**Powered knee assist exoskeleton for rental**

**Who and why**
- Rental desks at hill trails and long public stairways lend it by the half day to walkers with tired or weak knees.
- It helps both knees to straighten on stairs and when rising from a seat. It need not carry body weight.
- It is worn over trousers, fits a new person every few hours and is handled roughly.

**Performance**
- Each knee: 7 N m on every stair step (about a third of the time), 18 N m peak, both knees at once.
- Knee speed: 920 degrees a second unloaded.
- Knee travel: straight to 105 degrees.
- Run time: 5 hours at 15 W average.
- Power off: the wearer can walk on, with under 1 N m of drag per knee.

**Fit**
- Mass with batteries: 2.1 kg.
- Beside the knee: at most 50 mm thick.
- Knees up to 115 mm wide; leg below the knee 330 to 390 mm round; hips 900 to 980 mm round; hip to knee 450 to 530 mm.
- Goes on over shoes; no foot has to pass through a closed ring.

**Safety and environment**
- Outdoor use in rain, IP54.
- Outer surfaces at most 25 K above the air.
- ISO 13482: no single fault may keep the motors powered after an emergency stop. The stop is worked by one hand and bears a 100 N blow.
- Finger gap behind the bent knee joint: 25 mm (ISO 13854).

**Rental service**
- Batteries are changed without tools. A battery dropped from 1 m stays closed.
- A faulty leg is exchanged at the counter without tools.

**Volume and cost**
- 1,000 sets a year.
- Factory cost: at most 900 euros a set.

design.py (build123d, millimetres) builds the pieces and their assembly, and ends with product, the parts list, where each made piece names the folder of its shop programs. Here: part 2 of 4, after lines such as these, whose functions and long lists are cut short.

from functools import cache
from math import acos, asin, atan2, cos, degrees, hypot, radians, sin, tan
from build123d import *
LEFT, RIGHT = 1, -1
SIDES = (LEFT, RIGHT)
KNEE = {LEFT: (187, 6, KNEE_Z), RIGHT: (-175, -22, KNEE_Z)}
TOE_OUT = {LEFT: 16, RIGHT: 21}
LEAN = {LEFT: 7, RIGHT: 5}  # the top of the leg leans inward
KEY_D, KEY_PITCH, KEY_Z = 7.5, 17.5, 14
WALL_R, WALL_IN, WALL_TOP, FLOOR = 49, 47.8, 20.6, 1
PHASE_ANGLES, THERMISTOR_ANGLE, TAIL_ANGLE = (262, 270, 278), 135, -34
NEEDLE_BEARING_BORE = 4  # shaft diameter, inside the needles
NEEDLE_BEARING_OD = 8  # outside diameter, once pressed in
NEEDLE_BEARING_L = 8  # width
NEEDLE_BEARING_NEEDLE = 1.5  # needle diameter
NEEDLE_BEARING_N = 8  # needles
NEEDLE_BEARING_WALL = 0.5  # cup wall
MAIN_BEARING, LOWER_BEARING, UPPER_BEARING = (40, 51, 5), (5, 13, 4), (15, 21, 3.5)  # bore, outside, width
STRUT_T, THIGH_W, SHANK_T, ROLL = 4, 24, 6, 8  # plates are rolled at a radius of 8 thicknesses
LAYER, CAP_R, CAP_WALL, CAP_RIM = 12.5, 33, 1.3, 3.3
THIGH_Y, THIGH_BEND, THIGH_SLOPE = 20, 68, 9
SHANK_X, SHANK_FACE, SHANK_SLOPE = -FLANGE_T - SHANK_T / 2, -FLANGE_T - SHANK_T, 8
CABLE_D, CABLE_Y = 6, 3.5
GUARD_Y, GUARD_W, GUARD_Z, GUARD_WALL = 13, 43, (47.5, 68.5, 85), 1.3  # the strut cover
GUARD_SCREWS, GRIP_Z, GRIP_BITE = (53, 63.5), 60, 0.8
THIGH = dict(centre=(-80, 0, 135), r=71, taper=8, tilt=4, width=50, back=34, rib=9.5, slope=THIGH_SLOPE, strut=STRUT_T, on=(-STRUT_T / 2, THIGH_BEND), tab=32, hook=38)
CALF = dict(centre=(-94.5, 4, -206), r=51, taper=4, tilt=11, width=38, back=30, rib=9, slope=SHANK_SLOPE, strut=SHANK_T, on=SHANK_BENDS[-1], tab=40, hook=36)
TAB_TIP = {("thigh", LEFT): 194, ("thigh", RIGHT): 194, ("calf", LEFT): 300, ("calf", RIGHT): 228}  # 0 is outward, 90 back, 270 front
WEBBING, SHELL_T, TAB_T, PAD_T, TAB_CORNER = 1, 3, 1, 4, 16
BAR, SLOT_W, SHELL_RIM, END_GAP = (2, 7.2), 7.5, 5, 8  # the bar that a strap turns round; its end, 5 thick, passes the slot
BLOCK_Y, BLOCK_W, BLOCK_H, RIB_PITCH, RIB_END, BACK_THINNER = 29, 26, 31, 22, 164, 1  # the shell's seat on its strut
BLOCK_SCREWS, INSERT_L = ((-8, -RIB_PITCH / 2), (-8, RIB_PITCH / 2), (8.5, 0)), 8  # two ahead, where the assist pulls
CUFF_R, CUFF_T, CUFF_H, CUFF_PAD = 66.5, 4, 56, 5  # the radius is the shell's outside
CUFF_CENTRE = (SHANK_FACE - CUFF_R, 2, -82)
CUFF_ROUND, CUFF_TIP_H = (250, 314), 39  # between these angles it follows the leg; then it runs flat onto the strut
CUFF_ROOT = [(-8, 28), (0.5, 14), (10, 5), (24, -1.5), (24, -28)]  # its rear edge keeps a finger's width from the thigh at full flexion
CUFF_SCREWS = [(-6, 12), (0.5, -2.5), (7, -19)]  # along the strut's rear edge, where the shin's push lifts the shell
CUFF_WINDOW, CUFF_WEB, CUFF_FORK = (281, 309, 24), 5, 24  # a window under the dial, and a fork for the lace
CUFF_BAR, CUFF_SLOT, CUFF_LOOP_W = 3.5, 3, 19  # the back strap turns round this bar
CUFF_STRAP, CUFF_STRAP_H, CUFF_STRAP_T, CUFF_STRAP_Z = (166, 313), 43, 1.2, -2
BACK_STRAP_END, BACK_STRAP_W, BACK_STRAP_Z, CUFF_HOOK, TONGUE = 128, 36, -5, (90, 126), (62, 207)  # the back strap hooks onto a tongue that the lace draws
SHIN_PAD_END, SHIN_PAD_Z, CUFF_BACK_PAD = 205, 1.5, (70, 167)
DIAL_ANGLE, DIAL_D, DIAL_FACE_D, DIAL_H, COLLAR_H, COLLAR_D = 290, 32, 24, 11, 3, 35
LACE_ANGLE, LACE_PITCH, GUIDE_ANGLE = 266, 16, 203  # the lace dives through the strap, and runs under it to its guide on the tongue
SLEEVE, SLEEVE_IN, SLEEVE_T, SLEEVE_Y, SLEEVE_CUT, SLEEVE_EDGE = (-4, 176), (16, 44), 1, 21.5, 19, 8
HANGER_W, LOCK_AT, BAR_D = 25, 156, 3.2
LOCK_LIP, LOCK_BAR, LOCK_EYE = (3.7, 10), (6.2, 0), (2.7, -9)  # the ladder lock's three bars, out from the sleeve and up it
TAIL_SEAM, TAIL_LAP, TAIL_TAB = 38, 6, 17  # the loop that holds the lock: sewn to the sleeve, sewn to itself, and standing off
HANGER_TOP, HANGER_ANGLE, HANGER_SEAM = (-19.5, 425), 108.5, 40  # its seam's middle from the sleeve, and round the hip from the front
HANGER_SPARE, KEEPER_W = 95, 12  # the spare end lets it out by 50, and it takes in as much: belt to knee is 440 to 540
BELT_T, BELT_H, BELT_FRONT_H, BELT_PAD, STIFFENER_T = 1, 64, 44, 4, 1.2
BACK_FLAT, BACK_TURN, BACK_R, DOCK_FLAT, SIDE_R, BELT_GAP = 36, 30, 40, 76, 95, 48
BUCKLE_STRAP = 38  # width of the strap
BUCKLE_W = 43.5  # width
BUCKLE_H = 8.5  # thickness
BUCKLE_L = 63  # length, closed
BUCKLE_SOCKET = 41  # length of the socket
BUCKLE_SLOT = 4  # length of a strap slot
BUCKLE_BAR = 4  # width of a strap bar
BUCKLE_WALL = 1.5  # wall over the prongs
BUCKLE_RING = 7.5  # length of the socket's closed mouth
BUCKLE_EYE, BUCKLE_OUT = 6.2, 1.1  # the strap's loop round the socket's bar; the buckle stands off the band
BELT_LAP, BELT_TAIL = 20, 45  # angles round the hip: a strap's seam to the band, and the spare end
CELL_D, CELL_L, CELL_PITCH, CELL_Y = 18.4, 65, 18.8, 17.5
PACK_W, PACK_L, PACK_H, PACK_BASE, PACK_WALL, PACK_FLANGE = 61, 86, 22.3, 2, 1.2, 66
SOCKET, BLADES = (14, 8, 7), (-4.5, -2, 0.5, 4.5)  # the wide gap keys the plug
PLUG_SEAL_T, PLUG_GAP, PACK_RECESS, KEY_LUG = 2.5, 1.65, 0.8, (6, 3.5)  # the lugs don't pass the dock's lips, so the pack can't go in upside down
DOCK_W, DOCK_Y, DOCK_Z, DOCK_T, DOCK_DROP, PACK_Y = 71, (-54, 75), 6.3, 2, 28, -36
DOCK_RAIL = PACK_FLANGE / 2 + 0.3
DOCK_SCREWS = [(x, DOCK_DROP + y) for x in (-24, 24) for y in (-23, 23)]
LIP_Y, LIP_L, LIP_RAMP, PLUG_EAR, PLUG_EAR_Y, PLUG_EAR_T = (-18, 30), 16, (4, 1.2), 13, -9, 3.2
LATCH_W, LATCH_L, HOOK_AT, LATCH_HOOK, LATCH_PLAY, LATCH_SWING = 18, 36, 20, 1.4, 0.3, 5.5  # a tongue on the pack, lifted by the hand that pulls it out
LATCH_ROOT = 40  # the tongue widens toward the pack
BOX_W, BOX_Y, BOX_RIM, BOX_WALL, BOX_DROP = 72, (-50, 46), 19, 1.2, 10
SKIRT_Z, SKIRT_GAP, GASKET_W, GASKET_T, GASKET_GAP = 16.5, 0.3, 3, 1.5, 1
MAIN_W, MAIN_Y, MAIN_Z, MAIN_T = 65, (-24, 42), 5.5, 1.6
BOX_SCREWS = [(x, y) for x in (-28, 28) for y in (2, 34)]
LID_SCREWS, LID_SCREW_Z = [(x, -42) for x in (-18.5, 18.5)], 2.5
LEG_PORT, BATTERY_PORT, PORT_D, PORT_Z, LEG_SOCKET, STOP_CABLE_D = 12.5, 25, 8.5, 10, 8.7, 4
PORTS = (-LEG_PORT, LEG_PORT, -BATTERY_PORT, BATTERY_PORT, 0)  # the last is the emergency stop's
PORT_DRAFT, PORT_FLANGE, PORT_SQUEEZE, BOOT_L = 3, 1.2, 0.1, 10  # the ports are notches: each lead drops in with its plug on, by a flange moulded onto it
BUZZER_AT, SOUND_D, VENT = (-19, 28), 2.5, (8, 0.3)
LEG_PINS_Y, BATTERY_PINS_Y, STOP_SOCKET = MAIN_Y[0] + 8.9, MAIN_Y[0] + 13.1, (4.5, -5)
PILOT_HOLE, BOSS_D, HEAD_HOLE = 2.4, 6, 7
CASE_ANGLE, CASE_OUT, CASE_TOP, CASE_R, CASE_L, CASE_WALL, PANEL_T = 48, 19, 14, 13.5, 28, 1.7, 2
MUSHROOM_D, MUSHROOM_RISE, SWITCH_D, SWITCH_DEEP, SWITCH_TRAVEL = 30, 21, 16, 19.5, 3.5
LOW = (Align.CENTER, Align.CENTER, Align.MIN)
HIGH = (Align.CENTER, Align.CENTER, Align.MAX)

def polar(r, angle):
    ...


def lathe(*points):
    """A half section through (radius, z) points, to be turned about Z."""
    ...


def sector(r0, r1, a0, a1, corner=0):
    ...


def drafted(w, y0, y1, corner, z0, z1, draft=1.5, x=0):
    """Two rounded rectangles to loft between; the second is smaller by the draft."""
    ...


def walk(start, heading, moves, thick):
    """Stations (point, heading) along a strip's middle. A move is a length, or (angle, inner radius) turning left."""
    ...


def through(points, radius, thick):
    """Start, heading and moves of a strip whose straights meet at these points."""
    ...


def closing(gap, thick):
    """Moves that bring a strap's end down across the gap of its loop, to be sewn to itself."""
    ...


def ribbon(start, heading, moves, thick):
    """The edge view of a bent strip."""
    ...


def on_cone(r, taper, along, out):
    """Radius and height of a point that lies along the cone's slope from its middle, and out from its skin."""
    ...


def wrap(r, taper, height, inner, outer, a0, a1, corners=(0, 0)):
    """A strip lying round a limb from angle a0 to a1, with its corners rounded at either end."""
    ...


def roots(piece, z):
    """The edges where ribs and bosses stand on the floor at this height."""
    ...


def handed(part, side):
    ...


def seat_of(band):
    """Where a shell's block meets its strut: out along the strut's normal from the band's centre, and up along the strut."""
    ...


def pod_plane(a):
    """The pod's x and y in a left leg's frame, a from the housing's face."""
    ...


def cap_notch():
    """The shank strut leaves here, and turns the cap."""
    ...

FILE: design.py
def make_hub_cap():
    lean, strut = (LAYER - CAP_RIM) * tan(radians(1.5)), SHANK_FACE
    with BuildPart() as cap:
        revolve(lathe((0, -LAYER), (CAP_R - lean, -LAYER), (CAP_R, -CAP_RIM), (0, -CAP_RIM)), Axis.Z)
        fillet(cap.edges().sort_by(Axis.Z)[0], 2)
        revolve(lathe((4.8, strut), (5, CAP_WALL - LAYER), (CAP_R - CAP_WALL - lean - 0.6, CAP_WALL - LAYER), (CAP_R - CAP_WALL - lean, CAP_WALL - LAYER + 0.7), (CAP_R - CAP_WALL, -CAP_RIM),
                      (0, -CAP_RIM), (0, strut)), Axis.Z, mode=Mode.SUBTRACT)
        revolve(lathe((0, -LAYER), (3.3, -LAYER), (3.2, strut - CAP_WALL), (1.7, strut - CAP_WALL), (1.7, strut), (0, strut)), Axis.Z, mode=Mode.SUBTRACT)
        fillet([e for e in cap.edges().filter_by(GeomType.CIRCLE) if abs(e.arc_center.Z + LAYER - CAP_WALL) < 0.01 or abs(e.radius - 3.2) < 0.01], 0.3)
        extrude(cap_notch(), -20, mode=Mode.SUBTRACT)
    return cap.part


def guard_body(inset, past=0):
    """The strut cover's outside, or a surface inset from it: x up the leg, y across, the rim toward +z."""
    sections = []
    for x, deep in zip((GUARD_Z[0] - past, GUARD_Z[1], GUARD_Z[2] + past), (LAYER, LAYER, 8 - 0.27 * past)):
        half, rim = GUARD_W / 2 - inset, -0.5 + past
        with BuildSketch(Plane.YZ.offset(x)) as section:
            Polygon((half + past * 0.05, rim), (-half - past * 0.05, rim), (0.5 - half, inset - deep), (half - 0.5, inset - deep), align=None)
            fillet(section.vertices().group_by(Axis.Y)[0], 5.5 - inset)
        sections.append(section.sketch)
    return sections


def make_strut_cover():
    with BuildPart() as cover:
        loft(guard_body(0), ruled=True)
        loft(guard_body(GUARD_WALL, 1), ruled=True, mode=Mode.SUBTRACT)
        with Locations(*[(x, 0, 1.3 - LAYER) for x in GUARD_SCREWS]):
            Cone(4.8, 4.6, LAYER - 1.3 - STRUT_T, align=LOW)
        fillet(roots(cover, GUARD_WALL - LAYER), 0.4)
        with Locations(*[(x, 0, -LAYER) for x in GUARD_SCREWS]):
            Cone(3.4, 3.2, LAYER - STRUT_T - GUARD_WALL, align=LOW, mode=Mode.SUBTRACT)
            Hole(1.7)
        for way in (-1, 1):  # ribs that grip the cable's jacket, on either leg
            loft(drafted(1.2, way * (GUARD_Y - CABLE_Y) - 2.5, way * (GUARD_Y - CABLE_Y) + 2.5, 0.4, 1 - LAYER, GRIP_BITE - STRUT_T - CABLE_D, 2, x=GRIP_Z))
    return cover.part


# ---------------------------------------------------------------- shells, straps and pads
def shell_cone(band, out, reach=90):
    """The solid cone whose skin lies out from the leg, in the shell's frame."""
    ends = [on_cone(band["r"], band["taper"], h, out) for h in (-reach, reach)]
    return Solid.make_cone(ends[0][0], ends[1][0], ends[1][1] - ends[0][1], Plane(Rot(0, band["tilt"] - band["slope"], 0) * Pos(0, 0, ends[0][1]) * Rot(0, 0, -90)))


def block_outline(inset=0):
    with BuildSketch() as outline:
        x, front, rear = BLOCK_W / 2 - inset, BLOCK_H / 2 - inset, RIB_PITCH / 2 + 2.8 - inset
        Polygon((-x, -front), (-x + 9, -front), (x, -rear), (x, rear), (-x + 9, front), (-x, front), align=None)
        fillet(outline.vertices().filter_by(lambda v: abs(abs(v.X) - x) < 0.01), max(3 - inset, 1))
    return outline.sketch


def shell_block(band):
    """A cell with three bosses, which takes the shell's twist across its width."""
    out, up = seat_of(band)
    seat = Plane(Plane.YZ.offset(out).location * Pos(BLOCK_Y, up))
    with BuildPart() as block:
        extrude(seat * block_outline(), -36, taper=-0.7)
        extrude(seat * block_outline(2), -36, taper=0.7, mode=Mode.SUBTRACT)
        with Locations(*[seat.location * Pos(p) for p in BLOCK_SCREWS]):
            Cone(4.7, 4.3, 36, align=HIGH)
        add(shell_cone(band, WEBBING + 1), mode=Mode.SUBTRACT)
    return block.part


def shell_rib(band, z):
    """It carries the limb's push round to the block."""
    r, root, crest = on_cone(band["r"], band["taper"], z, WEBBING + SHELL_T)[0], BLOCK_Y + BLOCK_W / 2 - 1.5, seat_of(band)[0] - 2
    start = degrees(asin(root / (r - 2)))
    with BuildPart() as rib:
        with BuildSketch(Plane.XY.offset(z)):
            with BuildLine():
                ThreePointArc((crest, root + 1), polar(r + band["rib"] - BACK_THINNER, 90), polar(r - 2, RIB_END))
                CenterArc((0, 0), r - 2, start, RIB_END - start)
                Polyline(polar(r - 2, start), (crest, root), (crest, root + 1))
            make_face()
        extrude(amount=2, both=True)
        with BuildSketch(Plane.YZ):
            Polygon((root - 30, z - 1.5), (root + 50, z - 0.75), (root + 50, z + 0.75), (root - 30, z + 1.5), align=None)
        extrude(amount=120, both=True, mode=Mode.INTERSECT)
    return rib.part


def shell(band):
    """Half a cone behind the limb, with a slot at each end for the strap. X is the strut's normal."""
    tip, back = band["width"] / 2 + 1 + SHELL_RIM, band["r"] + WEBBING + SHELL_T
    lean = Rot(0, band["tilt"] - band["slope"], 0)
    out, up = seat_of(band)
    edge = [(BAR[0], tip + 0.5), (BAR[1] + SLOT_W + 2, tip), (BLOCK_Y + BLOCK_W / 2, band["back"] / 2 + 2), (back + 8, band["back"] / 2 - 1)]
    with BuildSketch(Plane.YZ) as side:
        Polygon(*[(y, -z) for y, z in edge], *edge[::-1], align=None)
        fillet(side.vertices().group_by(Axis.X)[0], 3)
        fillet(side.vertices().filter_by_position(Axis.X, BAR[1] + SLOT_W, back), 10)
    with BuildPart() as piece:
        add(Pos(0, -BACK_THINNER) * shell_cone(band, WEBBING + SHELL_T))
        add(shell_cone(band, WEBBING, 95), mode=Mode.SUBTRACT)
        extrude(lean * side.sketch, 120, both=True, mode=Mode.INTERSECT)
        for way in (-1, 1):  # the slots open outward
            loft([lean * (Plane.YZ * s) for s in drafted(SLOT_W - 2, -band["width"] / 2 - 1.1, band["width"] / 2 + 0.5, 0.8, way * (band["r"] - 6), way * (band["r"] + 12), -6, x=BAR[1] + SLOT_W / 2)],
                 mode=Mode.SUBTRACT)
        with Locations(*[lean * Pos(k * band["r"] / 3.2, band["r"] - 25, 0) * Rot(-90, 0, 0) for k in range(-2, 1)]):  # vents, away from the block
            Cone(band["r"] / 9 - 0.5, band["r"] / 9 + 0.5, 35, align=LOW, mode=Mode.SUBTRACT)
        add([shell_block(band), *(lean * shell_rib(band, way * RIB_PITCH / 2) for way in (-1, 1))])
        with Locations(*[Pos(out, BLOCK_Y + y, up + z) * Rot(0, 90, 0) for y, z in BLOCK_SCREWS]):  # for three M4 inserts
            Cylinder(2.5, INSERT_L + 1, align=HIGH, mode=Mode.SUBTRACT)
            Cone(1.9, 2.35, 36, align=HIGH, mode=Mode.SUBTRACT)
    return piece.part


def make_left_thigh_shell():
    return handed(shell(THIGH), LEFT)


def make_right_thigh_shell():
    return handed(shell(THIGH), RIGHT)


def make_left_calf_shell():
    return handed(shell(CALF), LEFT)


def make_right_calf_shell():
    return handed(shell(CALF), RIGHT)


def fold_angle(band):
    return degrees(asin(BAR[1] / on_cone(band["r"], band["taper"], -band["width"] / 2, WEBBING)[0]))


def strap(band, tip):
    """It crosses the front and turns round both bars. The outer end hooks onto it; the inner end is sewn down on the thigh, and hooks on as a coarse setting on the calf."""
    r, taper, width, fold, top = band["r"], band["taper"], band["width"], fold_angle(band), WEBBING + SHELL_T
    with BuildPart() as piece:
        add(wrap(r, taper, width, 0, WEBBING, 180 - fold, 360 + fold))
        add(wrap(r, taper, width, top, top + WEBBING, tip, 360 + fold, (TAB_CORNER, 0)))
        add(wrap(r, taper, width, top, top + WEBBING, 180 - fold, tip - END_GAP))
        for angle, way in ((180 - fold, -1), (fold, 1)):
            (r0, z0), (r1, z1) = (on_cone(r, taper, h, WEBBING + SHELL_T / 2) for h in (0, 1))
            bar = Axis((*polar(r0, angle), z0), (*polar(-way * (r1 - r0), angle), -way * (z1 - z0)))
            revolve(Rot(0, 0, angle) * lathe(*(on_cone(r, taper, h * width / 2, o) for h, o in ((-1, 0), (-1, WEBBING), (1, WEBBING), (1, 0)))), bar, 180)
    return piece.part


def make_left_thigh_strap():
    return handed(strap(THIGH, TAB_TIP["thigh", LEFT]), LEFT)


def make_right_thigh_strap():
    return handed(strap(THIGH, TAB_TIP["thigh", RIGHT]), RIGHT)


def make_left_calf_strap():
    return handed(strap(CALF, TAB_TIP["calf", LEFT]), LEFT)


def make_right_calf_strap():
    return handed(strap(CALF, TAB_TIP["calf", RIGHT]), RIGHT)


def tab(band):
    top = 2 * WEBBING + SHELL_T
    return wrap(band["r"], band["taper"], band["width"] + 1, top, top + TAB_T, -0.5, band["tab"], (TAB_CORNER, 1))


def make_left_thigh_tab():
    return handed(tab(THIGH), LEFT)


def make_right_thigh_tab():
    return handed(tab(THIGH), RIGHT)


def make_left_calf_tab():
    return handed(tab(CALF), LEFT)


def make_right_calf_tab():
    return handed(tab(CALF), RIGHT)


def hook_ends(band):
    return centred((0, band["hook"]))


def hook_pad(band):
    return wrap(band["r"], band["taper"], band["width"] - 6, WEBBING, WEBBING + SHELL_T, *hook_ends(band), (12, 5))


def make_thigh_hook_pad():
    return hook_pad(THIGH)


def make_calf_hook_pad():
    return hook_pad(CALF)


def pad_ends(band):
    half = 90 - degrees(asin((BAR[1] + SLOT_W + 1) / band["r"]))
    return -half, half


def shell_pad(band):
    return wrap(band["r"], band["taper"], band["back"] + 4, WEBBING - PAD_T, WEBBING, *pad_ends(band), (8, 8))


def make_thigh_pad():
    return shell_pad(THIGH)


def make_calf_pad():
    return shell_pad(CALF)


def on_ring(r, angle):
    return Plane(Rot(0, 0, angle) * Plane.YZ.offset(r).location)


def cuff_path(inset, thick, end, *first):
    """A layer of the cuff's front, from the root on the strut round to an angle; its outside lies inset from the shell's."""
    turn, bend = 360 - CUFF_ROUND[1], (ROLL + 1) * CUFF_T
    flat = (CUFF_R - bend) * tan(radians(turn / 2))
    root, back = (CUFF_R - inset - thick / 2, -flat), first or [flat + CUFF_ROOT[-1][0]]
    start, heading = walk(root, 90, back, thick)[-1]
    moves = [(-m[0], m[1]) if isinstance(m, tuple) else m for m in back[::-1]]
    return start, heading + 180, [*moves, (-turn, bend - inset - thick), flat, (end - CUFF_ROUND[1], CUFF_R - inset - thick)], thick


def cuff_slot():
    """The middle of the slot for the back strap's loop."""
    return CUFF_ROOT[-1][0] - CUFF_BAR - CUFF_SLOT / 2, BACK_STRAP_Z - (BACK_STRAP_W - CUFF_LOOP_W) / 2


@cache
def cuff_shell():
    """It carries the shin's push, 367 N at the most, round to the strut."""
    across = lambda angle: CUFF_R * sin(radians(angle - CUFF_WINDOW[0]))
    tip, top, low = across(CUFF_ROUND[0] + 0.5), CUFF_STRAP_Z + CUFF_TIP_H / 2, CUFF_STRAP_Z - CUFF_TIP_H / 2
    with BuildSketch(on_ring(0, CUFF_WINDOW[0])) as front:  # it narrows behind the strap
        Polygon((tip, top), (tip, low), (across(272), low), (across(292), -CUFF_H / 2), (2 * CUFF_R, -CUFF_H / 2), (2 * CUFF_R, CUFF_H / 2), (across(272), CUFF_H / 2), (across(256), top), align=None)
        with Locations((-CUFF_WEB - CUFF_R, CUFF_STRAP_Z)):
            RectangleRounded(2 * CUFF_R, CUFF_FORK, 6, mode=Mode.SUBTRACT)
        fillet(front.vertices().group_by(Axis.X)[0], 3)
        with Locations((across(CUFF_WINDOW[1]) / 2, CUFF_STRAP_Z)):
            RectangleRounded(across(CUFF_WINDOW[1]), CUFF_WINDOW[2], 10, mode=Mode.SUBTRACT)
    with BuildSketch(Plane.YZ) as side:
        Polygon((-2 * CUFF_R, CUFF_H / 2), (-2 * CUFF_R, -CUFF_H / 2), *CUFF_ROOT[::-1], align=None)
        fillet(side.vertices().filter_by_position(Axis.X, -CUFF_R, CUFF_R), 4)
        with Locations(cuff_slot()):
            SlotOverall(CUFF_LOOP_W + 2, CUFF_SLOT, 90, mode=Mode.SUBTRACT)
    with BuildPart() as blank:
        extrude(ribbon(*cuff_path(0, CUFF_T, CUFF_ROUND[0])), CUFF_H, both=True)
        extrude(front.sketch, 2 * CUFF_R, both=True, mode=Mode.INTERSECT)
        extrude(side.sketch, 2 * CUFF_R, both=True, mode=Mode.INTERSECT)
    with BuildPart() as piece:
        thicken(blank.faces().filter_by(lambda f: f.normal_at().dot(f.position_at(0.5, 0.5)) > CUFF_R - 1), -CUFF_T)  # its edges are square to the plate
        with Locations(*[Pos(CUFF_R - CUFF_T, y, z) * Rot(0, -90, 0) for y, z in CUFF_SCREWS]):
            CounterSinkHole(2.25, 4.48, CUFF_T, 90)
    return piece.part


def make_left_cuff_shell():
    return handed(cuff_shell(), LEFT)


def make_right_cuff_shell():
    return handed(cuff_shell(), RIGHT)


def back_strap_path():
    """Sewn to itself round the shell's bar, and on round the back of the leg."""
    bar, eye = Vector(CUFF_R - CUFF_T / 2, CUFF_ROOT[-1][0] - CUFF_BAR / 2), hypot(CUFF_T, CUFF_BAR) / 2
    swing = degrees(acos((CUFF_R - eye) / bar.length))
    meets, end = degrees(atan2(bar.Y, bar.X)) + swing, [2, *closing(2 * eye, WEBBING), 11]
    start = walk(bar - Vector(polar(eye + WEBBING / 2, meets)), meets + 90, end, WEBBING)[-1][0]
    return start, meets - 90, [end[-1], *end[1:-1], end[0], (180, eye), bar.length * sin(radians(swing)), (BACK_STRAP_END - meets, CUFF_R)], WEBBING


def back_strap():
    low = BACK_STRAP_Z - BACK_STRAP_W / 2
    with BuildPart() as piece:
        extrude(Pos(0, 0, low) * ribbon(*back_strap_path()), BACK_STRAP_W, dir=(0, 0, 1))
        with BuildSketch(on_ring(0, 60)):  # it narrows to its loop
            Polygon((-20, low + CUFF_LOOP_W), (20, low + BACK_STRAP_W), (20, CUFF_H), (-CUFF_R, CUFF_H), (-CUFF_R, low + CUFF_LOOP_W), align=None)
        extrude(amount=2 * CUFF_R, mode=Mode.SUBTRACT)
    return piece.part


def make_left_back_strap():
    return handed(back_strap(), LEFT)


def make_right_back_strap():
    return handed(back_strap(), RIGHT)


def centred(ends):
    return (ends[0] - ends[1]) / 2, (ends[1] - ends[0]) / 2


def make_cuff_hook_pad():
    return wrap(CUFF_R, 0, BACK_STRAP_W - 3, -WEBBING, 0, *centred(CUFF_HOOK), (5, 5))


def make_cuff_tongue():
    """Loop cloth: the back strap hooks onto it anywhere, and peels off to open the cuff."""
    return wrap(CUFF_R, 0, BACK_STRAP_W, -2 * WEBBING, -WEBBING, *centred(TONGUE), (8, 8))


def shin_pad_path():
    return cuff_path(CUFF_T, CUFF_PAD, SHIN_PAD_END, 18, (35, ROLL * CUFF_T - CUFF_PAD))


def make_shin_pad():
    with BuildPart() as blank:
        extrude(ribbon(*shin_pad_path()), CUFF_H / 2 + SHIN_PAD_Z, both=True)
        with BuildSketch(on_ring(0, 235)):  # it narrows with the shell
            Polygon((-CUFF_R, CUFF_STRAP_H / 2), (0, CUFF_STRAP_H / 2), (25, CUFF_H / 2 + SHIN_PAD_Z), (-CUFF_R, CUFF_H / 2 + SHIN_PAD_Z), align=None)
            mirror(about=Plane.XZ)
        extrude(amount=2 * CUFF_R, mode=Mode.SUBTRACT)
    with BuildPart() as pad:
        thicken(blank.faces().filter_by(lambda f: f.normal_at().dot(f.position_at(0.5, 0.5)) > CUFF_R - CUFF_T - CUFF_PAD), -CUFF_PAD)
    return pad.part


def make_cuff_pad():
    return wrap(CUFF_R - 2 * WEBBING, 0, CUFF_STRAP_H, -CUFF_PAD, 0, *centred(CUFF_BACK_PAD), (10, 10))


def make_cuff_strap():
    """It is bonded to the shell round the dial; lace and tongue slide under its free end."""
    with BuildPart() as piece:
        add(wrap(CUFF_R, 0, CUFF_STRAP_H, 0, CUFF_STRAP_T, *CUFF_STRAP, (2, 2)))
        with BuildSketch(on_ring(CUFF_R - 1, LACE_ANGLE)):
            with GridLocations(0, LACE_PITCH, 1, 2):
                SlotOverall(7, 2)
        extrude(amount=5, mode=Mode.SUBTRACT)
    return piece.part


def saddle():
    """The cuff's outside, seen from a fitting that stands on it."""
    return Solid.make_cylinder(CUFF_R + CUFF_STRAP_T, 80, Plane((0, -40, -CUFF_R - CUFF_STRAP_T), z_dir=(0, 1, 0), x_dir=(1, 0, 0)))


def make_dial_collar():
    with BuildPart() as collar:
        revolve(lathe((0, -4), (COLLAR_D / 2, -4), (COLLAR_D / 2, 0.3), (14, 1.5), (13.5, COLLAR_H), (6, COLLAR_H), (6, DIAL_H - 5.5), (7, DIAL_H - 5.5), (7, DIAL_H - 4), (0, DIAL_H - 4)), Axis.Z)
        add(saddle(), mode=Mode.SUBTRACT)
    return collar.part


def make_dial_cap():
    r, low = DIAL_FACE_D / 2, COLLAR_H + 0.3
    with BuildPart() as cap:
        revolve(lathe((6.1, low), (r, low), (r, DIAL_H - 0.6), (r - 1.5, DIAL_H - 0.2), (r - 2, DIAL_H - 0.8), (3.5, DIAL_H - 0.3), (3, DIAL_H), (0, DIAL_H), (0, DIAL_H - 3.9), (7.1, DIAL_H - 3.9),
                      (7.1, DIAL_H - 5.6), (6.1, DIAL_H - 5.6)), Axis.Z)
        with Locations((0, 0, DIAL_H - 0.7)):
            with PolarLocations(r - 4.5, 6):
                Box(3.5, 1.2, 1.2)
    return cap.part


def make_dial_grip():
    r, low = DIAL_D / 2, COLLAR_H + 0.3
    with BuildPart() as grip:
        revolve(lathe((DIAL_FACE_D / 2, low), (r - 1, low), (r, low + 1.5), (r, DIAL_H - 3), (r - 2, DIAL_H - 0.4), (DIAL_FACE_D / 2, DIAL_H - 0.4)), Axis.Z)
        with PolarLocations(r + 0.4, 36):
            Hole(0.7, 2 * DIAL_H)
    return grip.part


def make_lace_guide():
    """The lace turns round it, on the tongue's front end."""
    return wrap(CUFF_R, 0, LACE_PITCH + 6, -WEBBING, -0.1, -2.6, 2.6, (2, 2))


def sleeve_path():
    (x, y), tight, wide = SLEEVE_IN, (90, SLEEVE_T), (90, SLEEVE_EDGE)
    flap, side = y / 2 - SLEEVE_T - 0.2, x - SLEEVE_T - SLEEVE_EDGE
    return (-SLEEVE_T / 2, -0.2), -90, [flap, tight, side, wide, y - 2 * SLEEVE_EDGE, wide, side, tight, flap], SLEEVE_T


def make_sleeve():
    block = seat_of(THIGH)[1] + (THIGH["centre"][2] - THIGH_BEND) * cos(radians(THIGH_SLOPE)) + (THIGH["centre"][0] + STRUT_T / 2) * sin(radians(THIGH_SLOPE))
    with BuildPart() as sleeve:
        extrude(Pos(0, 0, SLEEVE[0]) * ribbon(*sleeve_path()), SLEEVE[1] - SLEEVE[0], dir=(0, 0, 1))
        with Locations((0, 0, block)):  # both flaps are notched for the shell's block
            Box(2 * SLEEVE_T + 1, 2 * SLEEVE_IN[1], BLOCK_H + 1, mode=Mode.SUBTRACT)
        with BuildSketch(Plane.XZ):  # its outer side runs on down to the pod
            Polygon((-5, SLEEVE_CUT), (-5, SLEEVE[0]), (SLEEVE_IN[0] - SLEEVE_EDGE, SLEEVE[0]), (4.5, SLEEVE_CUT), align=None)
        extrude(amount=SLEEVE_IN[1], both=True, mode=Mode.SUBTRACT)
    return sleeve.part


def tail_path():
    """In the sleeve's frame, x outward and y along it: up the sleeve, round the lock's lowest bar, and down again."""
    eye = LOCK_EYE[0] - WEBBING
    moves = [TAIL_SEAM, (-180, eye), *closing(2 * eye, WEBBING), TAIL_LAP, (85, BAR_D / 2), TAIL_TAB]
    return (SLEEVE_IN[0] + SLEEVE_T + WEBBING / 2, LOCK_AT + LOCK_EYE[1] - TAIL_SEAM), 90, moves, WEBBING

def hanger_path():
    """Down from the belt, under the lock's lip, round its middle bar, and up under the lip again.
    The bar lies further out than the lip, so the loaded strand bends round the lip and nips the spare end against it."""
    run, slant = hypot(LOCK_BAR[0] - LOCK_LIP[0], LOCK_LIP[1]), degrees(atan2(LOCK_BAR[0] - LOCK_LIP[0], LOCK_LIP[1]))
    outer, x, lip = LOCK_LIP[0] - WEBBING, SLEEVE_IN[0] + SLEEVE_T + WEBBING / 2, LOCK_AT + LOCK_LIP[1]
    down, up = (degrees(asin(across / run)) for across in (outer - BAR_D / 2, BAR_D + WEBBING))
    plumb = Vector(polar(HANGER_SEAM / 2, 90 + THIGH_SLOPE - sum(LEAN.values()) / 2))
    start, heading, moves = through([tuple(Vector(HANGER_TOP) + plumb * k)[:2] for k in (1, -2.5)] + [(x, lip + 15), (x, lip)], 40, WEBBING)
    spare = [moves[-1], (-moves[-2][0], moves[-2][1] + outer - BAR_D / 2), HANGER_SPARE - 20]
    return start, heading, [*moves, (slant + down, outer), run * cos(radians(down)), (180 + up - down, BAR_D / 2), run * cos(radians(up)), (-slant - up, BAR_D / 2), *spare], WEBBING


def make_hanger():
    with BuildPart() as piece:
        extrude(Plane.XZ * ribbon(*hanger_path()), HANGER_W / 2, both=True)
    return piece.part


def keeper_plane():
    """Across both strands near the spare end's tip: x outward, z up them."""
    tip, way = walk(*hanger_path())[-1]
    at = tip - Vector(polar(KEEPER_W + 3, way)) + Vector(polar((LOCK_LIP[0] - WEBBING - BAR_D / 2) / 2, way + 90))
    return Plane(Pos(at.X, 0, at.Y) * Rot(0, 90 - way, 0))


def make_keeper():
    """It is sewn to the loaded strand only, so that the spare end can be drawn out of it and the lock."""
    strands = LOCK_LIP[0] - BAR_D / 2
    with BuildPart() as keeper:
        with BuildSketch():
            RectangleRounded(strands + 2 * WEBBING, HANGER_W + 2 * WEBBING, WEBBING)
            Rectangle(strands, HANGER_W, mode=Mode.SUBTRACT)
        extrude(amount=KEEPER_W)
    return keeper.part


def make_hanger_tail():
    with BuildPart() as tail:
        extrude(Plane.XZ * ribbon(*tail_path()), HANGER_W / 2, both=True)
    return tail.part


def make_ladder_lock():
    """x outward from the sleeve, z up it from the middle bar."""
    with BuildPart() as lock:
        with BuildSketch(Plane.XZ.offset(HANGER_W / 2 + 0.5)) as cheek:
            Polygon((0.3, -13), (0.3, 10), (3, 13), (7, 13), (9.5, 0), (6, -13), align=None)
            fillet(cheek.vertices(), 1.5)
        extrude(amount=3)
        mirror(about=Plane.XZ)
        with BuildSketch(Plane.XZ):
            with Locations(LOCK_LIP, LOCK_BAR, LOCK_EYE):
                Circle(BAR_D / 2)
        extrude(amount=HANGER_W / 2 + 1, both=True)
    return lock.part


# ---------------------------------------------------------------- places
def upright(side):
    return Pos(KNEE[side]) * Rot(0, 0, side * TOE_OUT[side])


def leg(side):
    return upright(side) * Rot(0, -side * LEAN[side], 0)


def on_leg(side, plane):
    """A left leg's plane on either leg, for a piece that is symmetric in its own y."""
    flip = lambda v: (side * v.X, v.Y, v.Z)
    return leg(side) * Plane(flip(plane.origin), flip(plane.x_dir), flip(plane.z_dir)).location


def pod(side):
    return on_leg(side, pod_plane(0))


def around(side, centre, tilt=0):
    return leg(side) * Pos(side * centre[0], *centre[1:]) * Rot(0, side * tilt, 0)


def turned(side, angle):
    return Rot(0, 0, angle if side == LEFT else 180 - angle)


def on_cuff(side, angle):
    return around(side, CUFF_CENTRE) * turned(side, angle) * Pos(CUFF_R + CUFF_STRAP_T, 0, CUFF_STRAP_Z) * Plane.YZ.location


SLEEVE_PLANE = Plane(Pos(-STRUT_T / 2, SLEEVE_Y, THIGH_BEND) * Rot(0, THIGH_SLOPE, 0) * Pos(-STRUT_T / 2, 0, 0))


def belt_half(out, thick):
    """From the middle of the back round the left hip, for a layer whose inside lies out from the band's inside."""
    return (0, out + thick / 2), 0, [BACK_FLAT, (-BACK_TURN, BACK_R + out), DOCK_FLAT, (BACK_TURN - 180, SIDE_R + out)], thick


def belt_path(out, thick, count, last):
    """Both halves of a layer as one strip, over so many of the half's moves and a last one."""
    start, heading, moves, _ = belt_half(out, thick)
    moves = [*moves[:count], last]
    end, way = walk(start, heading, moves, thick)[-1]
    return (-end.X, end.Y), -way, [*moves[:0:-1], 2 * moves[0], *moves[1:]], thick


BELT_FRONT = walk(*belt_half(0, 0))[-1][0]
HIP_CENTRE = (BELT_FRONT.X, BELT_FRONT.Y + SIDE_R)


def on_belt(side):
    """The stiffener's outside at the middle of a dock, or with side 0 at the middle of the back: x across, y up, z outward."""
    stations = walk(*belt_half(BELT_T + STIFFENER_T, 0))
    point, angle = ((stations[2][0] + stations[3][0]) / 2, 90 - BACK_TURN) if side else (stations[0][0], 90)
    return Pos(side * point.X, point.Y, -DOCK_DROP if side else -BOX_DROP) * turned(side or LEFT, angle) * Plane.YZ.location


def on_hip(side, angle, out, z):
    """A place on the belt's round side, at an angle from the front and out from the band: x outward, z up."""
    return Pos(side * HIP_CENTRE[0], HIP_CENTRE[1], z) * turned(side, angle - 90) * Pos(SIDE_R + BELT_T + out, 0)


def belt_screws():
    return [on_belt(s) * Pos(p) for s in SIDES for p in DOCK_SCREWS] + [on_belt(0) * Pos(p) for p in BOX_SCREWS]


def hanger_top(side):
    return (on_leg(side, SLEEVE_PLANE) * Pos(HANGER_TOP[0], 0, HANGER_TOP[1])).position


def belt_place():
    """The belt lies between the two hangers' tops, which are sewn to it alike on either side."""
    left, right = map(hanger_top, SIDES)
    seam = on_hip(LEFT, HANGER_ANGLE, WEBBING, 0).position
    return Pos((left + right) / 2) * Rot(0, 0, degrees(atan2(left.Y - right.Y, left.X - right.X))) * Pos(0, -seam.Y)


# ---------------------------------------------------------------- belt
def belt_band_path():
    return belt_path(0, BELT_T, 4, BELT_FRONT.X - BELT_GAP)


def belt_pad_path():
    return belt_path(-BELT_PAD, BELT_PAD, 3, (-75, SIDE_R - BELT_PAD))


def stiffener_path():
    return belt_path(BELT_T, STIFFENER_T, 2, DOCK_FLAT)


def make_belt_band():
    with BuildPart() as band:
        extrude(ribbon(*belt_band_path()), BELT_H / 2, both=True)
        with BuildSketch(Plane.YZ):  # it narrows toward the buckle
            Polygon((10, -BELT_H / 2), (10, BELT_H / 2), (-70, BELT_H / 2), (BELT_FRONT.Y - 5, BELT_FRONT_H / 2), (BELT_FRONT.Y - 5, -BELT_FRONT_H / 2), (-70, -BELT_H / 2), align=None)
        extrude(amount=200, both=True, mode=Mode.INTERSECT)
        with Locations(*belt_screws()):
            Cylinder(HEAD_HOLE / 2, 12, mode=Mode.SUBTRACT)
    return band.part


def make_belt_pad():
    with BuildPart() as pad:
        extrude(ribbon(*belt_pad_path()), BELT_H / 2 - 3, both=True)
        with Locations(*belt_screws()):  # a driver reaches the screws
            Cylinder(HEAD_HOLE / 2, 20, mode=Mode.SUBTRACT)
    return pad.part


def make_belt_stiffener():
    with BuildPart() as stiffener:
        extrude(ribbon(*stiffener_path()), BELT_H / 2 - 3, both=True)
        with Locations(*belt_screws()):
            Cylinder(1.7, 12, mode=Mode.SUBTRACT)
        for side in (0, *SIDES):  # a window behind the box and each dock
            with BuildSketch(Plane(on_belt(side) * Pos(0, DOCK_DROP if side else BOX_DROP))):
                RectangleRounded(38, 44, 8)
            extrude(amount=-STIFFENER_T, mode=Mode.SUBTRACT)
    return stiffener.part


def off_band(*moves):
    """In the buckle's frame, x along the belt and y outward: a strap that leaves the band toward the buckle."""
    r = SIDE_R + BELT_T
    return Vector(BELT_FRONT.X, -r) + Vector(polar(r + WEBBING / 2, 90 - BELT_LAP)), 180 - BELT_LAP, [(BELT_LAP, r), *moves], WEBBING


def belt_strap_path():
    return off_band(BELT_FRONT.X - BUCKLE_L / 2 + BUCKLE_BAR - 0.7, (-180, BUCKLE_EYE / 2), 4, *closing(BUCKLE_EYE, WEBBING), 22)


def adjusting_strap_path():
    """Round the plug's middle bar and back under its end bar, which bites on the tail."""
    run, eye = BELT_FRONT.X - BUCKLE_L / 2 + 1.5 * BUCKLE_BAR + BUCKLE_SLOT, BUCKLE_BAR / 2 + 0.45
    return off_band(run + eye - WEBBING, (-90, WEBBING), 4.5, (-180, eye), 2.9, (90, WEBBING), run - eye - 2 * WEBBING, (-BELT_TAIL, SIDE_R + BELT_T + WEBBING + 0.1))


def make_belt_strap():
    with BuildPart() as piece:
        extrude(Plane.XZ * ribbon(*belt_strap_path()), BUCKLE_STRAP / 2, both=True)
    return piece.part


def make_adjusting_strap():
    with BuildPart() as piece:
        extrude(Plane.XZ * ribbon(*adjusting_strap_path()), BUCKLE_STRAP / 2, both=True)
    return piece.part


def make_buckle_socket():
    deep = BUCKLE_SOCKET - 1.6 * BUCKLE_BAR - BUCKLE_SLOT  # the pocket for the prongs
    with BuildPart() as socket:
        with BuildSketch():
            with Locations((-BUCKLE_SOCKET / 2, 0)):
                RectangleRounded(BUCKLE_SOCKET, BUCKLE_W, 0.1 * BUCKLE_W)
            for side in (-1, 1):  # bays where fingers reach the prongs
                with Locations((-BUCKLE_RING - 0.45 * (deep - BUCKLE_RING), side * BUCKLE_W * 0.62)):
                    Ellipse(0.42 * (deep - BUCKLE_RING), 0.27 * BUCKLE_W, mode=Mode.SUBTRACT)
        extrude(amount=BUCKLE_H)
        with BuildSketch(Plane.XZ):  # side view: thinner towards the strap
            Polygon((0, 0), (0, BUCKLE_H), (-deep * 0.7, BUCKLE_H), (-BUCKLE_SOCKET, 0.72 * BUCKLE_H), (-BUCKLE_SOCKET, 0.28 * BUCKLE_H), (-deep * 0.7, 0), align=None)
        extrude(amount=BUCKLE_W, both=True, mode=Mode.INTERSECT)
        fillet(socket.faces().sort_by(Axis.Z)[-1].edges() + socket.faces().sort_by(Axis.Z)[0].edges(), 0.06 * BUCKLE_H)
        with Locations((-deep / 2, 0, BUCKLE_H / 2)):
            Box(deep, 0.84 * BUCKLE_W, BUCKLE_H - 2 * BUCKLE_WALL, mode=Mode.SUBTRACT)
        with Locations((-BUCKLE_RING - 0.43 * (deep - BUCKLE_RING), 0, BUCKLE_H / 2)):  # the windows at the sides
            Box(0.86 * (deep - BUCKLE_RING), BUCKLE_W + 1, BUCKLE_H - 2 * BUCKLE_WALL, mode=Mode.SUBTRACT)
        with Locations((-BUCKLE_SOCKET + BUCKLE_BAR + BUCKLE_SLOT / 2, 0)):
            Box(BUCKLE_SLOT, BUCKLE_STRAP + 1, 3 * BUCKLE_H, mode=Mode.SUBTRACT)
    return socket.part


def make_buckle_plug():
    tip, base = BUCKLE_SOCKET - 1.6 * BUCKLE_BAR - BUCKLE_SLOT - 1, BUCKLE_L - BUCKLE_SOCKET
    arm, thick = 0.42 * BUCKLE_W - 0.2, 0.09 * BUCKLE_W
    with BuildPart() as plug:
        with BuildSketch(Plane.XY.offset(BUCKLE_WALL + 0.2)):
            for side in (-1, 1):  # prongs, each with a shoulder behind the socket's mouth
                with BuildLine():
                    Polyline((1, side * (arm - thick)), (1, side * arm), (-BUCKLE_RING - 0.2, side * arm), (-BUCKLE_RING - 0.2, side * BUCKLE_W / 2))
                    Spline((-BUCKLE_RING - 0.2, side * BUCKLE_W / 2), (-0.5 * (BUCKLE_RING + tip), side * 0.47 * BUCKLE_W), (-tip, side * 0.24 * BUCKLE_W))
                    Polyline((-tip, side * 0.24 * BUCKLE_W), (-tip, side * 0.17 * BUCKLE_W), (-0.5 * (BUCKLE_RING + tip), side * (arm - thick)), (1, side * (arm - thick)))
                make_face()
            with Locations((1 - tip * 0.42, 0)):
                Rectangle(tip * 0.84, 0.12 * BUCKLE_W)  # the guide between them
        extrude(amount=BUCKLE_H - 2 * BUCKLE_WALL - 0.4)
        with BuildSketch(Plane.XZ):  # side view of the half that stays outside
            Polygon((0.1, 0), (0.1, BUCKLE_H), (0.2 * base, BUCKLE_H), (base, 0.7 * BUCKLE_H), (base, 0.3 * BUCKLE_H), (0.2 * base, 0), align=None)
        extrude(amount=BUCKLE_W / 2, both=True)
        fillet(plug.edges().group_by(Axis.X)[-1].filter_by(Axis.Z), 0.1 * BUCKLE_W)
        with Locations(*[(base - BUCKLE_BAR - BUCKLE_SLOT / 2 - k * (BUCKLE_BAR + BUCKLE_SLOT), 0) for k in (0, 1)]):
            Box(BUCKLE_SLOT, BUCKLE_STRAP + 1, 3 * BUCKLE_H, mode=Mode.SUBTRACT)
    return plug.part


def lip_windows():
    """The steel that moulds the lips' undersides comes up through these."""
    with BuildPart() as windows:
        for way in (-1, 1):
            for y in LIP_Y:
                loft(drafted(3.4, y - LIP_L / 2 - 0.8, y + LIP_L / 2 + 0.8, 0.6, DOCK_Z - 1, DOCK_Z + DOCK_T + PACK_BASE + 0.3, 3, x=way * (DOCK_RAIL - 1.3)))
    return windows.part


def lip_ramps():
    """The lead-in under each lip's upper end."""
    low, (run, rise) = DOCK_Z + DOCK_T + PACK_BASE + 0.3, LIP_RAMP
    with BuildPart() as ramps:
        with BuildSketch(*[Plane.YZ.offset(way * (DOCK_RAIL - 1.3)) for way in (-1, 1)]):
            with Locations(*[(y + LIP_L / 2, low) for y in LIP_Y]):
                Polygon((-run, 0), (-run, -0.2), (0.3, -0.2), (0.2, rise), (0, rise), align=None)
        extrude(amount=1.3, both=True)
    return ramps.part


def dock_window():
    with BuildSketch() as window:
        low, high = PACK_Y + 8, PACK_Y + PACK_L + HOOK_AT + LATCH_PLAY
        bosses = sorted({y for _, y in DOCK_SCREWS})
        for w, y0, y1 in ((36, low, high), (54, low, bosses[0] - 7), (54, bosses[0] + 7, bosses[1] - 7), (54, bosses[1] + 7, high)):
            with Locations((0, (y0 + y1) / 2)):
                Rectangle(w, y1 - y0)
        fillet(window.vertices(), 3)
    return window.sketch


def make_dock():
    top, rail, foot = DOCK_Z + DOCK_T, DOCK_RAIL, PACK_Y
    with BuildPart() as dock:
        loft(drafted(DOCK_W, *DOCK_Y, 6, 0, top + PACK_BASE + 2))
        loft(drafted(2 * rail, DOCK_Y[0] + 1.8, DOCK_Y[1] + 20, 4, top, top + 10, -1.5), mode=Mode.SUBTRACT)
        loft(drafted(DOCK_W - 3, DOCK_Y[0] + 1.5, DOCK_Y[1] - 1.5, 4.5, 0, DOCK_Z), mode=Mode.SUBTRACT)
        with Locations(*[(way * (rail - 0.7), y, top + PACK_BASE + 0.3) for way in (-1, 1) for y in LIP_Y]):  # lips over the pack's flanges
            Box(2.4, LIP_L, 1.7, align=LOW)
        add([lip_windows(), lip_ramps()], mode=Mode.SUBTRACT)
        extrude(Pos(0, 0, DOCK_Z) * dock_window(), DOCK_T, mode=Mode.SUBTRACT)  # the pack's latch hooks under its upper edge
        with Locations(*[(way * (rail + SOCKET[0] / 2 + 3) / 2, foot - 0.9, top) for way in (-1, 1)]):  # the pack stands on these
            Box(rail - SOCKET[0] / 2 - 2, 1.8, 3, align=LOW)
        with Locations(*DOCK_SCREWS, *[(way * PLUG_EAR, foot + PLUG_EAR_Y) for way in (-1, 1)]):
            Cone(BOSS_D / 2 - 0.1, BOSS_D / 2, DOCK_Z, align=LOW)
            Cone(PILOT_HOLE / 2 + 0.03, PILOT_HOLE / 2 - 0.07, top, align=LOW, mode=Mode.SUBTRACT)
        loft(drafted(10, DOCK_Y[0] - 5, DOCK_Y[0] + 5, 1, top, top + 10, -3), mode=Mode.SUBTRACT)  # the lead leaves here
    return dock.part


def make_battery_base():
    edge, hook = PACK_FLANGE / 2, PACK_L + HOOK_AT
    with BuildPart() as base:
        with BuildSketch() as plate:
            with Locations((0, PACK_L / 2)):
                Rectangle(PACK_FLANGE, PACK_L)
            chamfer(plate.vertices(), 1.5)
            with Locations((0, PACK_L)):  # the latch; its end stands above dock and belt
                Polygon((-LATCH_ROOT / 2, 0), (LATCH_ROOT / 2, 0), (LATCH_W / 2, LATCH_L), (-LATCH_W / 2, LATCH_L), align=None)
            fillet(plate.vertices().group_by(Axis.Y)[-1], 6)
            fillet(plate.vertices().filter_by(lambda v: abs(abs(v.X) - LATCH_ROOT / 2) < 0.01), 3)
        extrude(amount=PACK_BASE)
        loft(drafted(PACK_W - 6, 4, PACK_L - 8, 4, 0, PACK_RECESS, 30), mode=Mode.SUBTRACT)
        with Locations(*[(way * CELL_PITCH / 2, CELL_Y + CELL_L / 2, PACK_BASE) for way in (-1, 1)]):  # ribs between the cells
            Box(1.1, CELL_L - 10, 3, align=LOW)
        fillet(roots(base, PACK_BASE), 0.5)
        with Locations(*[(way * (PACK_W / 2 - PACK_WALL - 0.7), PACK_L / 2, PACK_BASE) for way in (-1, 1)]):  # tongues that locate the cover
            Box(1.2, PACK_L - 16, 1.5, align=LOW)
        for way in (-1, 1):
            loft(drafted(1.8, PACK_L - 2 - KEY_LUG[0], PACK_L - 2, 0.5, PACK_BASE, PACK_BASE + KEY_LUG[1], x=way * (edge - 1)))
        with BuildSketch(*[Plane.YZ.offset(way * edge) for way in (-1, 1)]):  # the flanges' noses lead in
            Polygon((0, PACK_BASE - LIP_RAMP[1]), (LIP_RAMP[0], PACK_BASE), (0, PACK_BASE), align=None)
        extrude(amount=2.2, both=True, mode=Mode.SUBTRACT)
        with BuildSketch(Plane.YZ):
            Polygon((hook - 5, 0), (hook - 1, -LATCH_HOOK), (hook, -LATCH_HOOK), (hook, 0), align=None)
        extrude(amount=LATCH_W / 2 - 1, both=True)
    return base.part


def pack_body(inset, past=0):
    with BuildPart() as body:
        loft(drafted(PACK_W - 2 * inset, inset, PACK_L - inset, 5 - inset, PACK_BASE - past, PACK_H - inset, 1))
        fillet(body.faces().sort_by(Axis.Z)[-1].edges(), 4 - inset)
    return body.part


def socket_notch():
    with BuildSketch(Plane.XZ.offset(0.5)) as notch:
        with Locations((0, PACK_BASE)):
            Trapezoid(SOCKET[0] + 0.9, SOCKET[2], 87, align=(Align.CENTER, Align.MIN))
    return notch.sketch


def make_battery_cover():
    with BuildPart() as cover:
        add(pack_body(0))
        add(pack_body(PACK_WALL), mode=Mode.SUBTRACT)
        extrude(socket_notch(), -4, mode=Mode.SUBTRACT)
    return cover.part


def make_plug_seal():
    """As cut: the pack's socket squeezes it round the blades."""
    with BuildPart() as seal:
        with BuildSketch():
            RectangleRounded(SOCKET[0] + 3, SOCKET[2] + 3.6, 2)
            RectangleRounded(SOCKET[0] - 3.2, SOCKET[2] - 2.4, 0.5, mode=Mode.SUBTRACT)
        extrude(amount=PLUG_SEAL_T)
    return seal.part


def box_body(inset, z0, z1):
    with BuildPart() as body:
        loft(drafted(BOX_W - 2 * inset, BOX_Y[0] + inset, BOX_Y[1] - inset, 5 - inset, z0, z1))
        fillet(body.faces().sort_by(Axis.Z)[-1 if z1 > z0 else 0].edges(), 2 - inset)
    return body.part


def lid_body(inset, past=0):
    """The lid's outside, or a surface inset from it; its skirt laps over the base."""
    out = SKIRT_GAP + BOX_WALL - inset
    with BuildPart() as body:
        loft(drafted(BOX_W + 2 * out, BOX_Y[0] - out, BOX_Y[1] + out, 5 + out, SKIRT_Z - past, BOX_RIM + GASKET_GAP + BOX_WALL - inset))
        fillet(body.faces().sort_by(Axis.Z)[-1].edges(), 1.6 - inset)
    return body.part


def port_outline(more=0, top=BOX_RIM + 1):
    """A notch in the box's wall, or an outline round it, about the lead's axis."""
    r, high = PORT_D / 2 + more, top - PORT_Z
    x, y = polar(r, -PORT_DRAFT)
    with BuildSketch() as outline:
        with BuildLine():
            ThreePointArc((-x, y), (0, -r), (x, y))
            Polyline((x, y), *[(way * (x + (high - y) * tan(radians(PORT_DRAFT))), high) for way in (1, -1)], (-x, y))
        make_face()
    return outline.sketch


def port(x):
    """In the middle of the drafted wall: y up it, z outward."""
    return Pos(x, BOX_Y[0] + BOX_WALL / 2 + (BOX_RIM - PORT_Z) * tan(radians(1.5)), PORT_Z) * Rot(91.5, 0, 0)


def make_control_base():
    """Its screws go in with sealant."""
    with BuildPart() as base:
        add(box_body(0, BOX_RIM, 0))
        add(box_body(BOX_WALL, BOX_RIM, BOX_WALL), mode=Mode.SUBTRACT)
        with Locations(*BOX_SCREWS):
            Cone(BOSS_D / 2 + 0.1, BOSS_D / 2, MAIN_Z, align=LOW)
        with Locations(*LID_SCREWS):
            Cone(BOSS_D / 2 + BOX_WALL + 0.1, BOSS_D / 2 + BOX_WALL, LID_SCREW_Z + 1.8, align=LOW)
            Cone(BOSS_D / 2 + 0.1, BOSS_D / 2, MAIN_Z + MAIN_T, align=LOW)
        fillet(roots(base, BOX_WALL), 0.4)
        with Locations(*BOX_SCREWS, *LID_SCREWS):
            Cone(1.55, 1.68, MAIN_Z + MAIN_T, align=LOW, mode=Mode.SUBTRACT)
        with Locations(*LID_SCREWS):
            Cylinder(BOSS_D / 2, LID_SCREW_Z, align=LOW, mode=Mode.SUBTRACT)
        for x in PORTS:
            extrude(port(x) * port_outline(), BOX_WALL, both=True, mode=Mode.SUBTRACT)
    return base.part


def make_control_lid():
    board, roof = MAIN_Z + MAIN_T, BOX_RIM + GASKET_GAP
    with BuildPart() as lid:
        add(lid_body(0))
        add(lid_body(BOX_WALL), mode=Mode.SUBTRACT)
        with Locations(*[(*p, board) for p in BOX_SCREWS + LID_SCREWS]):  # the bosses set the gasket's squeeze
            Cone(BOSS_D / 2 - 0.3, BOSS_D / 2 - 0.1, roof - board, align=LOW)
            Cone(PILOT_HOLE / 2 + 0.05, PILOT_HOLE / 2 - 0.1, roof - board, align=LOW, mode=Mode.SUBTRACT)
        with Locations((*BUZZER_AT, roof)):  # the buzzer sounds through a membrane
            Cylinder(SOUND_D / 2, BOX_WALL, align=LOW, mode=Mode.SUBTRACT)
    return lid.part


def make_box_gasket():
    """As cut: closed-cell foam, stuck into the lid."""
    with BuildPart() as gasket:
        with BuildSketch():
            with Locations((0, sum(BOX_Y) / 2)):
                RectangleRounded(BOX_W, BOX_Y[1] - BOX_Y[0], 5)
            offset(amount=-GASKET_W, mode=Mode.SUBTRACT)
        extrude(amount=GASKET_T)
    return gasket.part


def make_stop_case():
    """A cup for the switch, an apron that is sewn to the belt, and a guard that stands higher than the mushroom."""
    belt, guard, high = SIDE_R + BELT_T, MUSHROOM_D / 2 + 2, MUSHROOM_RISE + 2
    hip, lean = Pos(-belt - CASE_OUT, 0), (CASE_L - PANEL_T) * tan(radians(0.6))
    with BuildPart() as apron:
        revolve(Rot(0, 0, -20) * lathe((belt, -PANEL_T), (belt + lean, -CASE_L), (belt + CASE_WALL - lean, -CASE_L), (belt + CASE_WALL, -PANEL_T)), Axis.Z, 40)
        with BuildSketch(Plane.YZ):
            Polygon((-22, -PANEL_T), (-20, -CASE_L), (20, -CASE_L), (22, -PANEL_T), align=None)
        extrude(amount=2 * belt, mode=Mode.INTERSECT)
    with BuildPart() as collar:
        revolve(lathe((guard, 0), (guard + CASE_WALL, 0), (guard + CASE_WALL - lean, high), (guard + lean, high)), Axis.Z)
        split(bisect_by=Plane((-7, 0, 0), z_dir=(-1, 0, -0.2)))
    with BuildPart() as case:
        with BuildSketch(Plane.XY.offset(-PANEL_T)):
            Circle(guard + CASE_WALL)
            with Locations((-CASE_OUT, 0)):
                RectangleRounded(2 * CASE_OUT - 14, 45, 5)
            with Locations(hip):
                Circle(belt, mode=Mode.SUBTRACT)
            Circle(SWITCH_D / 2 + 0.1, mode=Mode.SUBTRACT)
        extrude(amount=PANEL_T)
        revolve(lathe((CASE_R, -PANEL_T), (CASE_R - CASE_WALL, -PANEL_T), (CASE_R - CASE_WALL + lean, -CASE_L), (CASE_R - lean, -CASE_L)), Axis.Z)
        loft(drafted(CASE_OUT - CASE_R + 0.4, -0.7, 0.7, 0.5, -PANEL_T, 4 - CASE_L, 0.6, x=-(CASE_OUT + CASE_R - CASE_WALL) / 2))  # rib from cup to apron
        add([hip * apron.part, collar.part])
    return case.part


def make_stop_bung():
    """As moulded: it is squeezed into the cup's mouth, and grips the lead."""
    r, hole = CASE_R - CASE_WALL + 0.5, STOP_CABLE_D / 2 - 0.15
    with BuildPart() as bung:
        revolve(lathe((hole, -4), (hole + 1.2, -4), (hole + 2, -1.2), (CASE_R - 0.3, -1.2), (CASE_R - 0.3, 0), (r, 0), (r, 2.4), (r - 0.6, 3.4), (r - 2, 3.4), (r - 2.3, 0.6), (hole + 2, 0.6),
                      (hole + 1.6, 2), (hole, 2)), Axis.Z)
    return bung.part


def make_main_board():
    with BuildPart() as board:
        with BuildSketch():
            with Locations((0, sum(MAIN_Y) / 2)):
                RectangleRounded(MAIN_W, MAIN_Y[1] - MAIN_Y[0], 3)
            with Locations(*BOX_SCREWS):
                Circle(1.6, mode=Mode.SUBTRACT)
            with Locations(*[(way * LEG_SOCKET + x, LEG_PINS_Y - 4.3) for way in (-1, 1) for x in (-2.35, 2.35)]):  # pegs of the Micro-Fit 3.0 sockets
                Circle(1.5, mode=Mode.SUBTRACT)
            with Locations(*[(way * BATTERY_PORT + x, BATTERY_PINS_Y) for way in (-1, 1) for x in (-2.5, 2.5)]):  # pins of the XT30 sockets
                Circle(0.95, mode=Mode.SUBTRACT)
        extrude(amount=MAIN_T)
    return board.part


# ---------------------------------------------------------------- bought parts
def tube(bore, outside, length, ease=0):
    """Its outer edges are eased, or with a negative ease those of its bore."""
    with BuildPart() as piece:
        revolve(lathe((bore / 2, 0), (outside / 2, 0), (outside / 2, length), (bore / 2, length)), Axis.Z)
        if ease:
            chamfer(piece.edges().filter_by(GeomType.CIRCLE).group_by(SortBy.RADIUS)[-1 if ease > 0 else 0], abs(ease))
    return piece.part


def block(x, y, z, edge=0):
    with BuildPart() as piece:
        Box(x, y, z, align=LOW)
        if edge:
            chamfer(piece.faces().sort_by(Axis.Z)[-1].edges(), edge)
    return piece.part


def screw(d, length, head_d, head_h, socket, countersunk=False, point=0.12):
    r = d / 2
    head = [(r, r - head_d / 2), (head_d / 2, 0), (0, 0)] if countersunk else [(r, 0), (head_d / 2, 0), (head_d / 2, head_h * 0.25), (head_d * 0.4, head_h * 0.7), (head_d * 0.24, head_h), (0, head_h)]
    with BuildPart() as piece:
        revolve(lathe((0, -length), (max(r - point * d, 0.3), -length), (r, point * d - length), *head), Axis.Z)
        with BuildSketch(Plane.XY.offset(head_h)):
            RegularPolygon(socket / 2, 6, major_radius=False)
        extrude(amount=-0.35 * d, mode=Mode.SUBTRACT)
    return piece.part


def main_bearing_ring(outer):
    (bore, outside, width), roller = MAIN_BEARING, 1.4
    pitch, middle = (bore + outside) / 4, width / 2
    if outer:
        points = [(pitch + 0.25, 0), (outside / 2, 0), (outside / 2, width), (pitch + 0.25, width), (pitch + 0.25, middle + roller), (pitch + 0.25 + roller, middle), (pitch + 0.25, middle - roller)]
    else:
        points = [(bore / 2, 0), (pitch - 0.25, 0), (pitch - 0.25, middle - roller), (pitch + 0.15, middle - roller), (pitch + 0.15 + roller, middle), (pitch + 0.15, middle + roller),
                  (pitch - 0.25, middle + roller), (pitch - 0.25, width), (bore / 2, width)]
    with BuildPart() as ring:
        revolve(lathe(*points), Axis.Z)
        chamfer(ring.edges().filter_by(GeomType.CIRCLE).group_by(SortBy.RADIUS)[-1 if outer else 0], 0.2)
    return ring.part


def make_needle_bearing_cup():
    with BuildPart() as cup:
        Cylinder(NEEDLE_BEARING_OD / 2, NEEDLE_BEARING_L)
        fillet(cup.edges().filter_by(GeomType.CIRCLE), 0.8 * NEEDLE_BEARING_WALL)  # drawn and rolled over
        Cylinder(NEEDLE_BEARING_OD / 2 - NEEDLE_BEARING_WALL, NEEDLE_BEARING_L - 2 * NEEDLE_BEARING_WALL, mode=Mode.SUBTRACT)
        Cylinder(NEEDLE_BEARING_BORE / 2 + 0.2 * NEEDLE_BEARING_NEEDLE, NEEDLE_BEARING_L, mode=Mode.SUBTRACT)  # the lips keep the cage in
    return Pos(0, 0, NEEDLE_BEARING_L / 2) * cup.part


def make_needle_bearing_needles():
    middle, room = (NEEDLE_BEARING_BORE + NEEDLE_BEARING_NEEDLE) / 2, NEEDLE_BEARING_L - 2 * NEEDLE_BEARING_WALL
    with BuildPart() as needles:
        Cylinder(middle + 0.25 * NEEDLE_BEARING_NEEDLE, room - 0.2)  # the cage
        Cylinder(middle - 0.2 * NEEDLE_BEARING_NEEDLE, room, mode=Mode.SUBTRACT)
        with PolarLocations(middle, NEEDLE_BEARING_N):
            Cylinder(NEEDLE_BEARING_NEEDLE / 2 - 0.01, room - 0.4 * NEEDLE_BEARING_NEEDLE - 0.6)
    return Pos(0, 0, NEEDLE_BEARING_L / 2) * needles.part


def o_ring(bore):
    with BuildPart() as ring:
        Torus(bore / 2 + 0.5, 0.5)
    return ring.part


def make_key_strip():
    with BuildPart() as strip:
        extrude(Pos(0, 0, KEY_Z - 5) * sector(WALL_R, WALL_R + 0.3, TAIL_ANGLE - 6, 25), 10)
        for k in (-1, 0, 1):  # a metal dome for each key, and its light
            angle = degrees(asin(k * KEY_PITCH / WALL_R))
            extrude(Pos(0, 0, KEY_Z - 2.5) * sector(WALL_R + 0.1, WALL_R + 0.6, angle - 3, angle + 3), 5)
            extrude(Pos(0, 0, KEY_Z + 2.9) * sector(WALL_R + 0.1, WALL_R + 0.8, angle - 1, angle + 1), 1.2)
    return strip.part


def make_insert():
    with BuildPart() as insert:
        Cylinder(2.5, INSERT_L, align=HIGH)
        Hole(2)
    return insert.part


def make_cell():
    with BuildPart() as cell:
        revolve(lathe((0, 0), (CELL_D / 2 - 0.4, 0), (CELL_D / 2, 0.5), (CELL_D / 2, CELL_L - 1.7), (CELL_D / 2 - 0.4, CELL_L - 1.2), (3.3, CELL_L - 1.2), (3.3, CELL_L), (0, CELL_L)), Axis.Z)
    return cell.part


def blades(extra=0):
    with BuildSketch(Plane.XY.offset(PACK_BASE + 1.5 - extra)) as row:
        with Locations(*[(x, -PLUG_GAP) for x in BLADES]):
            Rectangle(0.6 + 2 * extra, PLUG_GAP + 6 + extra, align=(Align.CENTER, Align.MIN))
    return row.sketch


def make_battery_socket():
    with BuildPart() as socket:
        with Locations((0, SOCKET[1] / 2, PACK_BASE)):
            Box(*SOCKET, align=LOW)
        with Locations((0, PACK_WALL + 0.8, PACK_BASE)):  # its flange is bedded in glue behind the cover's notch
            Box(SOCKET[0] + 6, 1.2, SOCKET[2] + 2.5, align=LOW)
        extrude(blades(0.05), 4.1, mode=Mode.SUBTRACT)
    return socket.part


def make_dock_plug():
    with BuildPart() as plug:
        with Locations((0, -PLUG_GAP - 6.5, 0)):
            Box(SOCKET[0] + 3, 13, PACK_BASE + SOCKET[2] + 2, align=LOW)
        with BuildSketch():
            with Locations((0, PLUG_EAR_Y)):
                SlotCenterToCenter(2 * PLUG_EAR, 7)
                with GridLocations(2 * PLUG_EAR, 0, 2, 1):
                    Circle(1.6, mode=Mode.SUBTRACT)
        extrude(amount=PLUG_EAR_T)
        extrude(blades(), 4)
    return plug.part


def connector(width, header, plug, height):
    """A board socket with its keyed plug in it; the wires leave toward -y."""
    with BuildPart() as piece:
        Box(width, header, height, align=(Align.CENTER, Align.MIN, Align.MIN))
        with Locations((0, 0, 0.2)):
            Box(width - 1.5, plug, height - 0.4, align=(Align.CENTER, Align.MAX, Align.MIN))
        with Locations((0, 0, height - 0.3)):
            Box(width / 3, plug, height / 6, align=LOW)
    return piece.part


def port_flange():
    """It fills a notch up to the lid's gasket, and grips the wall from both sides."""
    half, rim = BOX_WALL / 2, BOX_RIM - 0.05
    with BuildPart() as flange:
        extrude(port_outline(PORT_SQUEEZE, rim), half, both=True)
        extrude(Pos(0, 0, -half) * port_outline(PORT_FLANGE, rim), -1.5)
        extrude(Pos(0, 0, half) * port_outline(PORT_FLANGE, SKIRT_Z - 0.3), 1.5)
    return flange.part
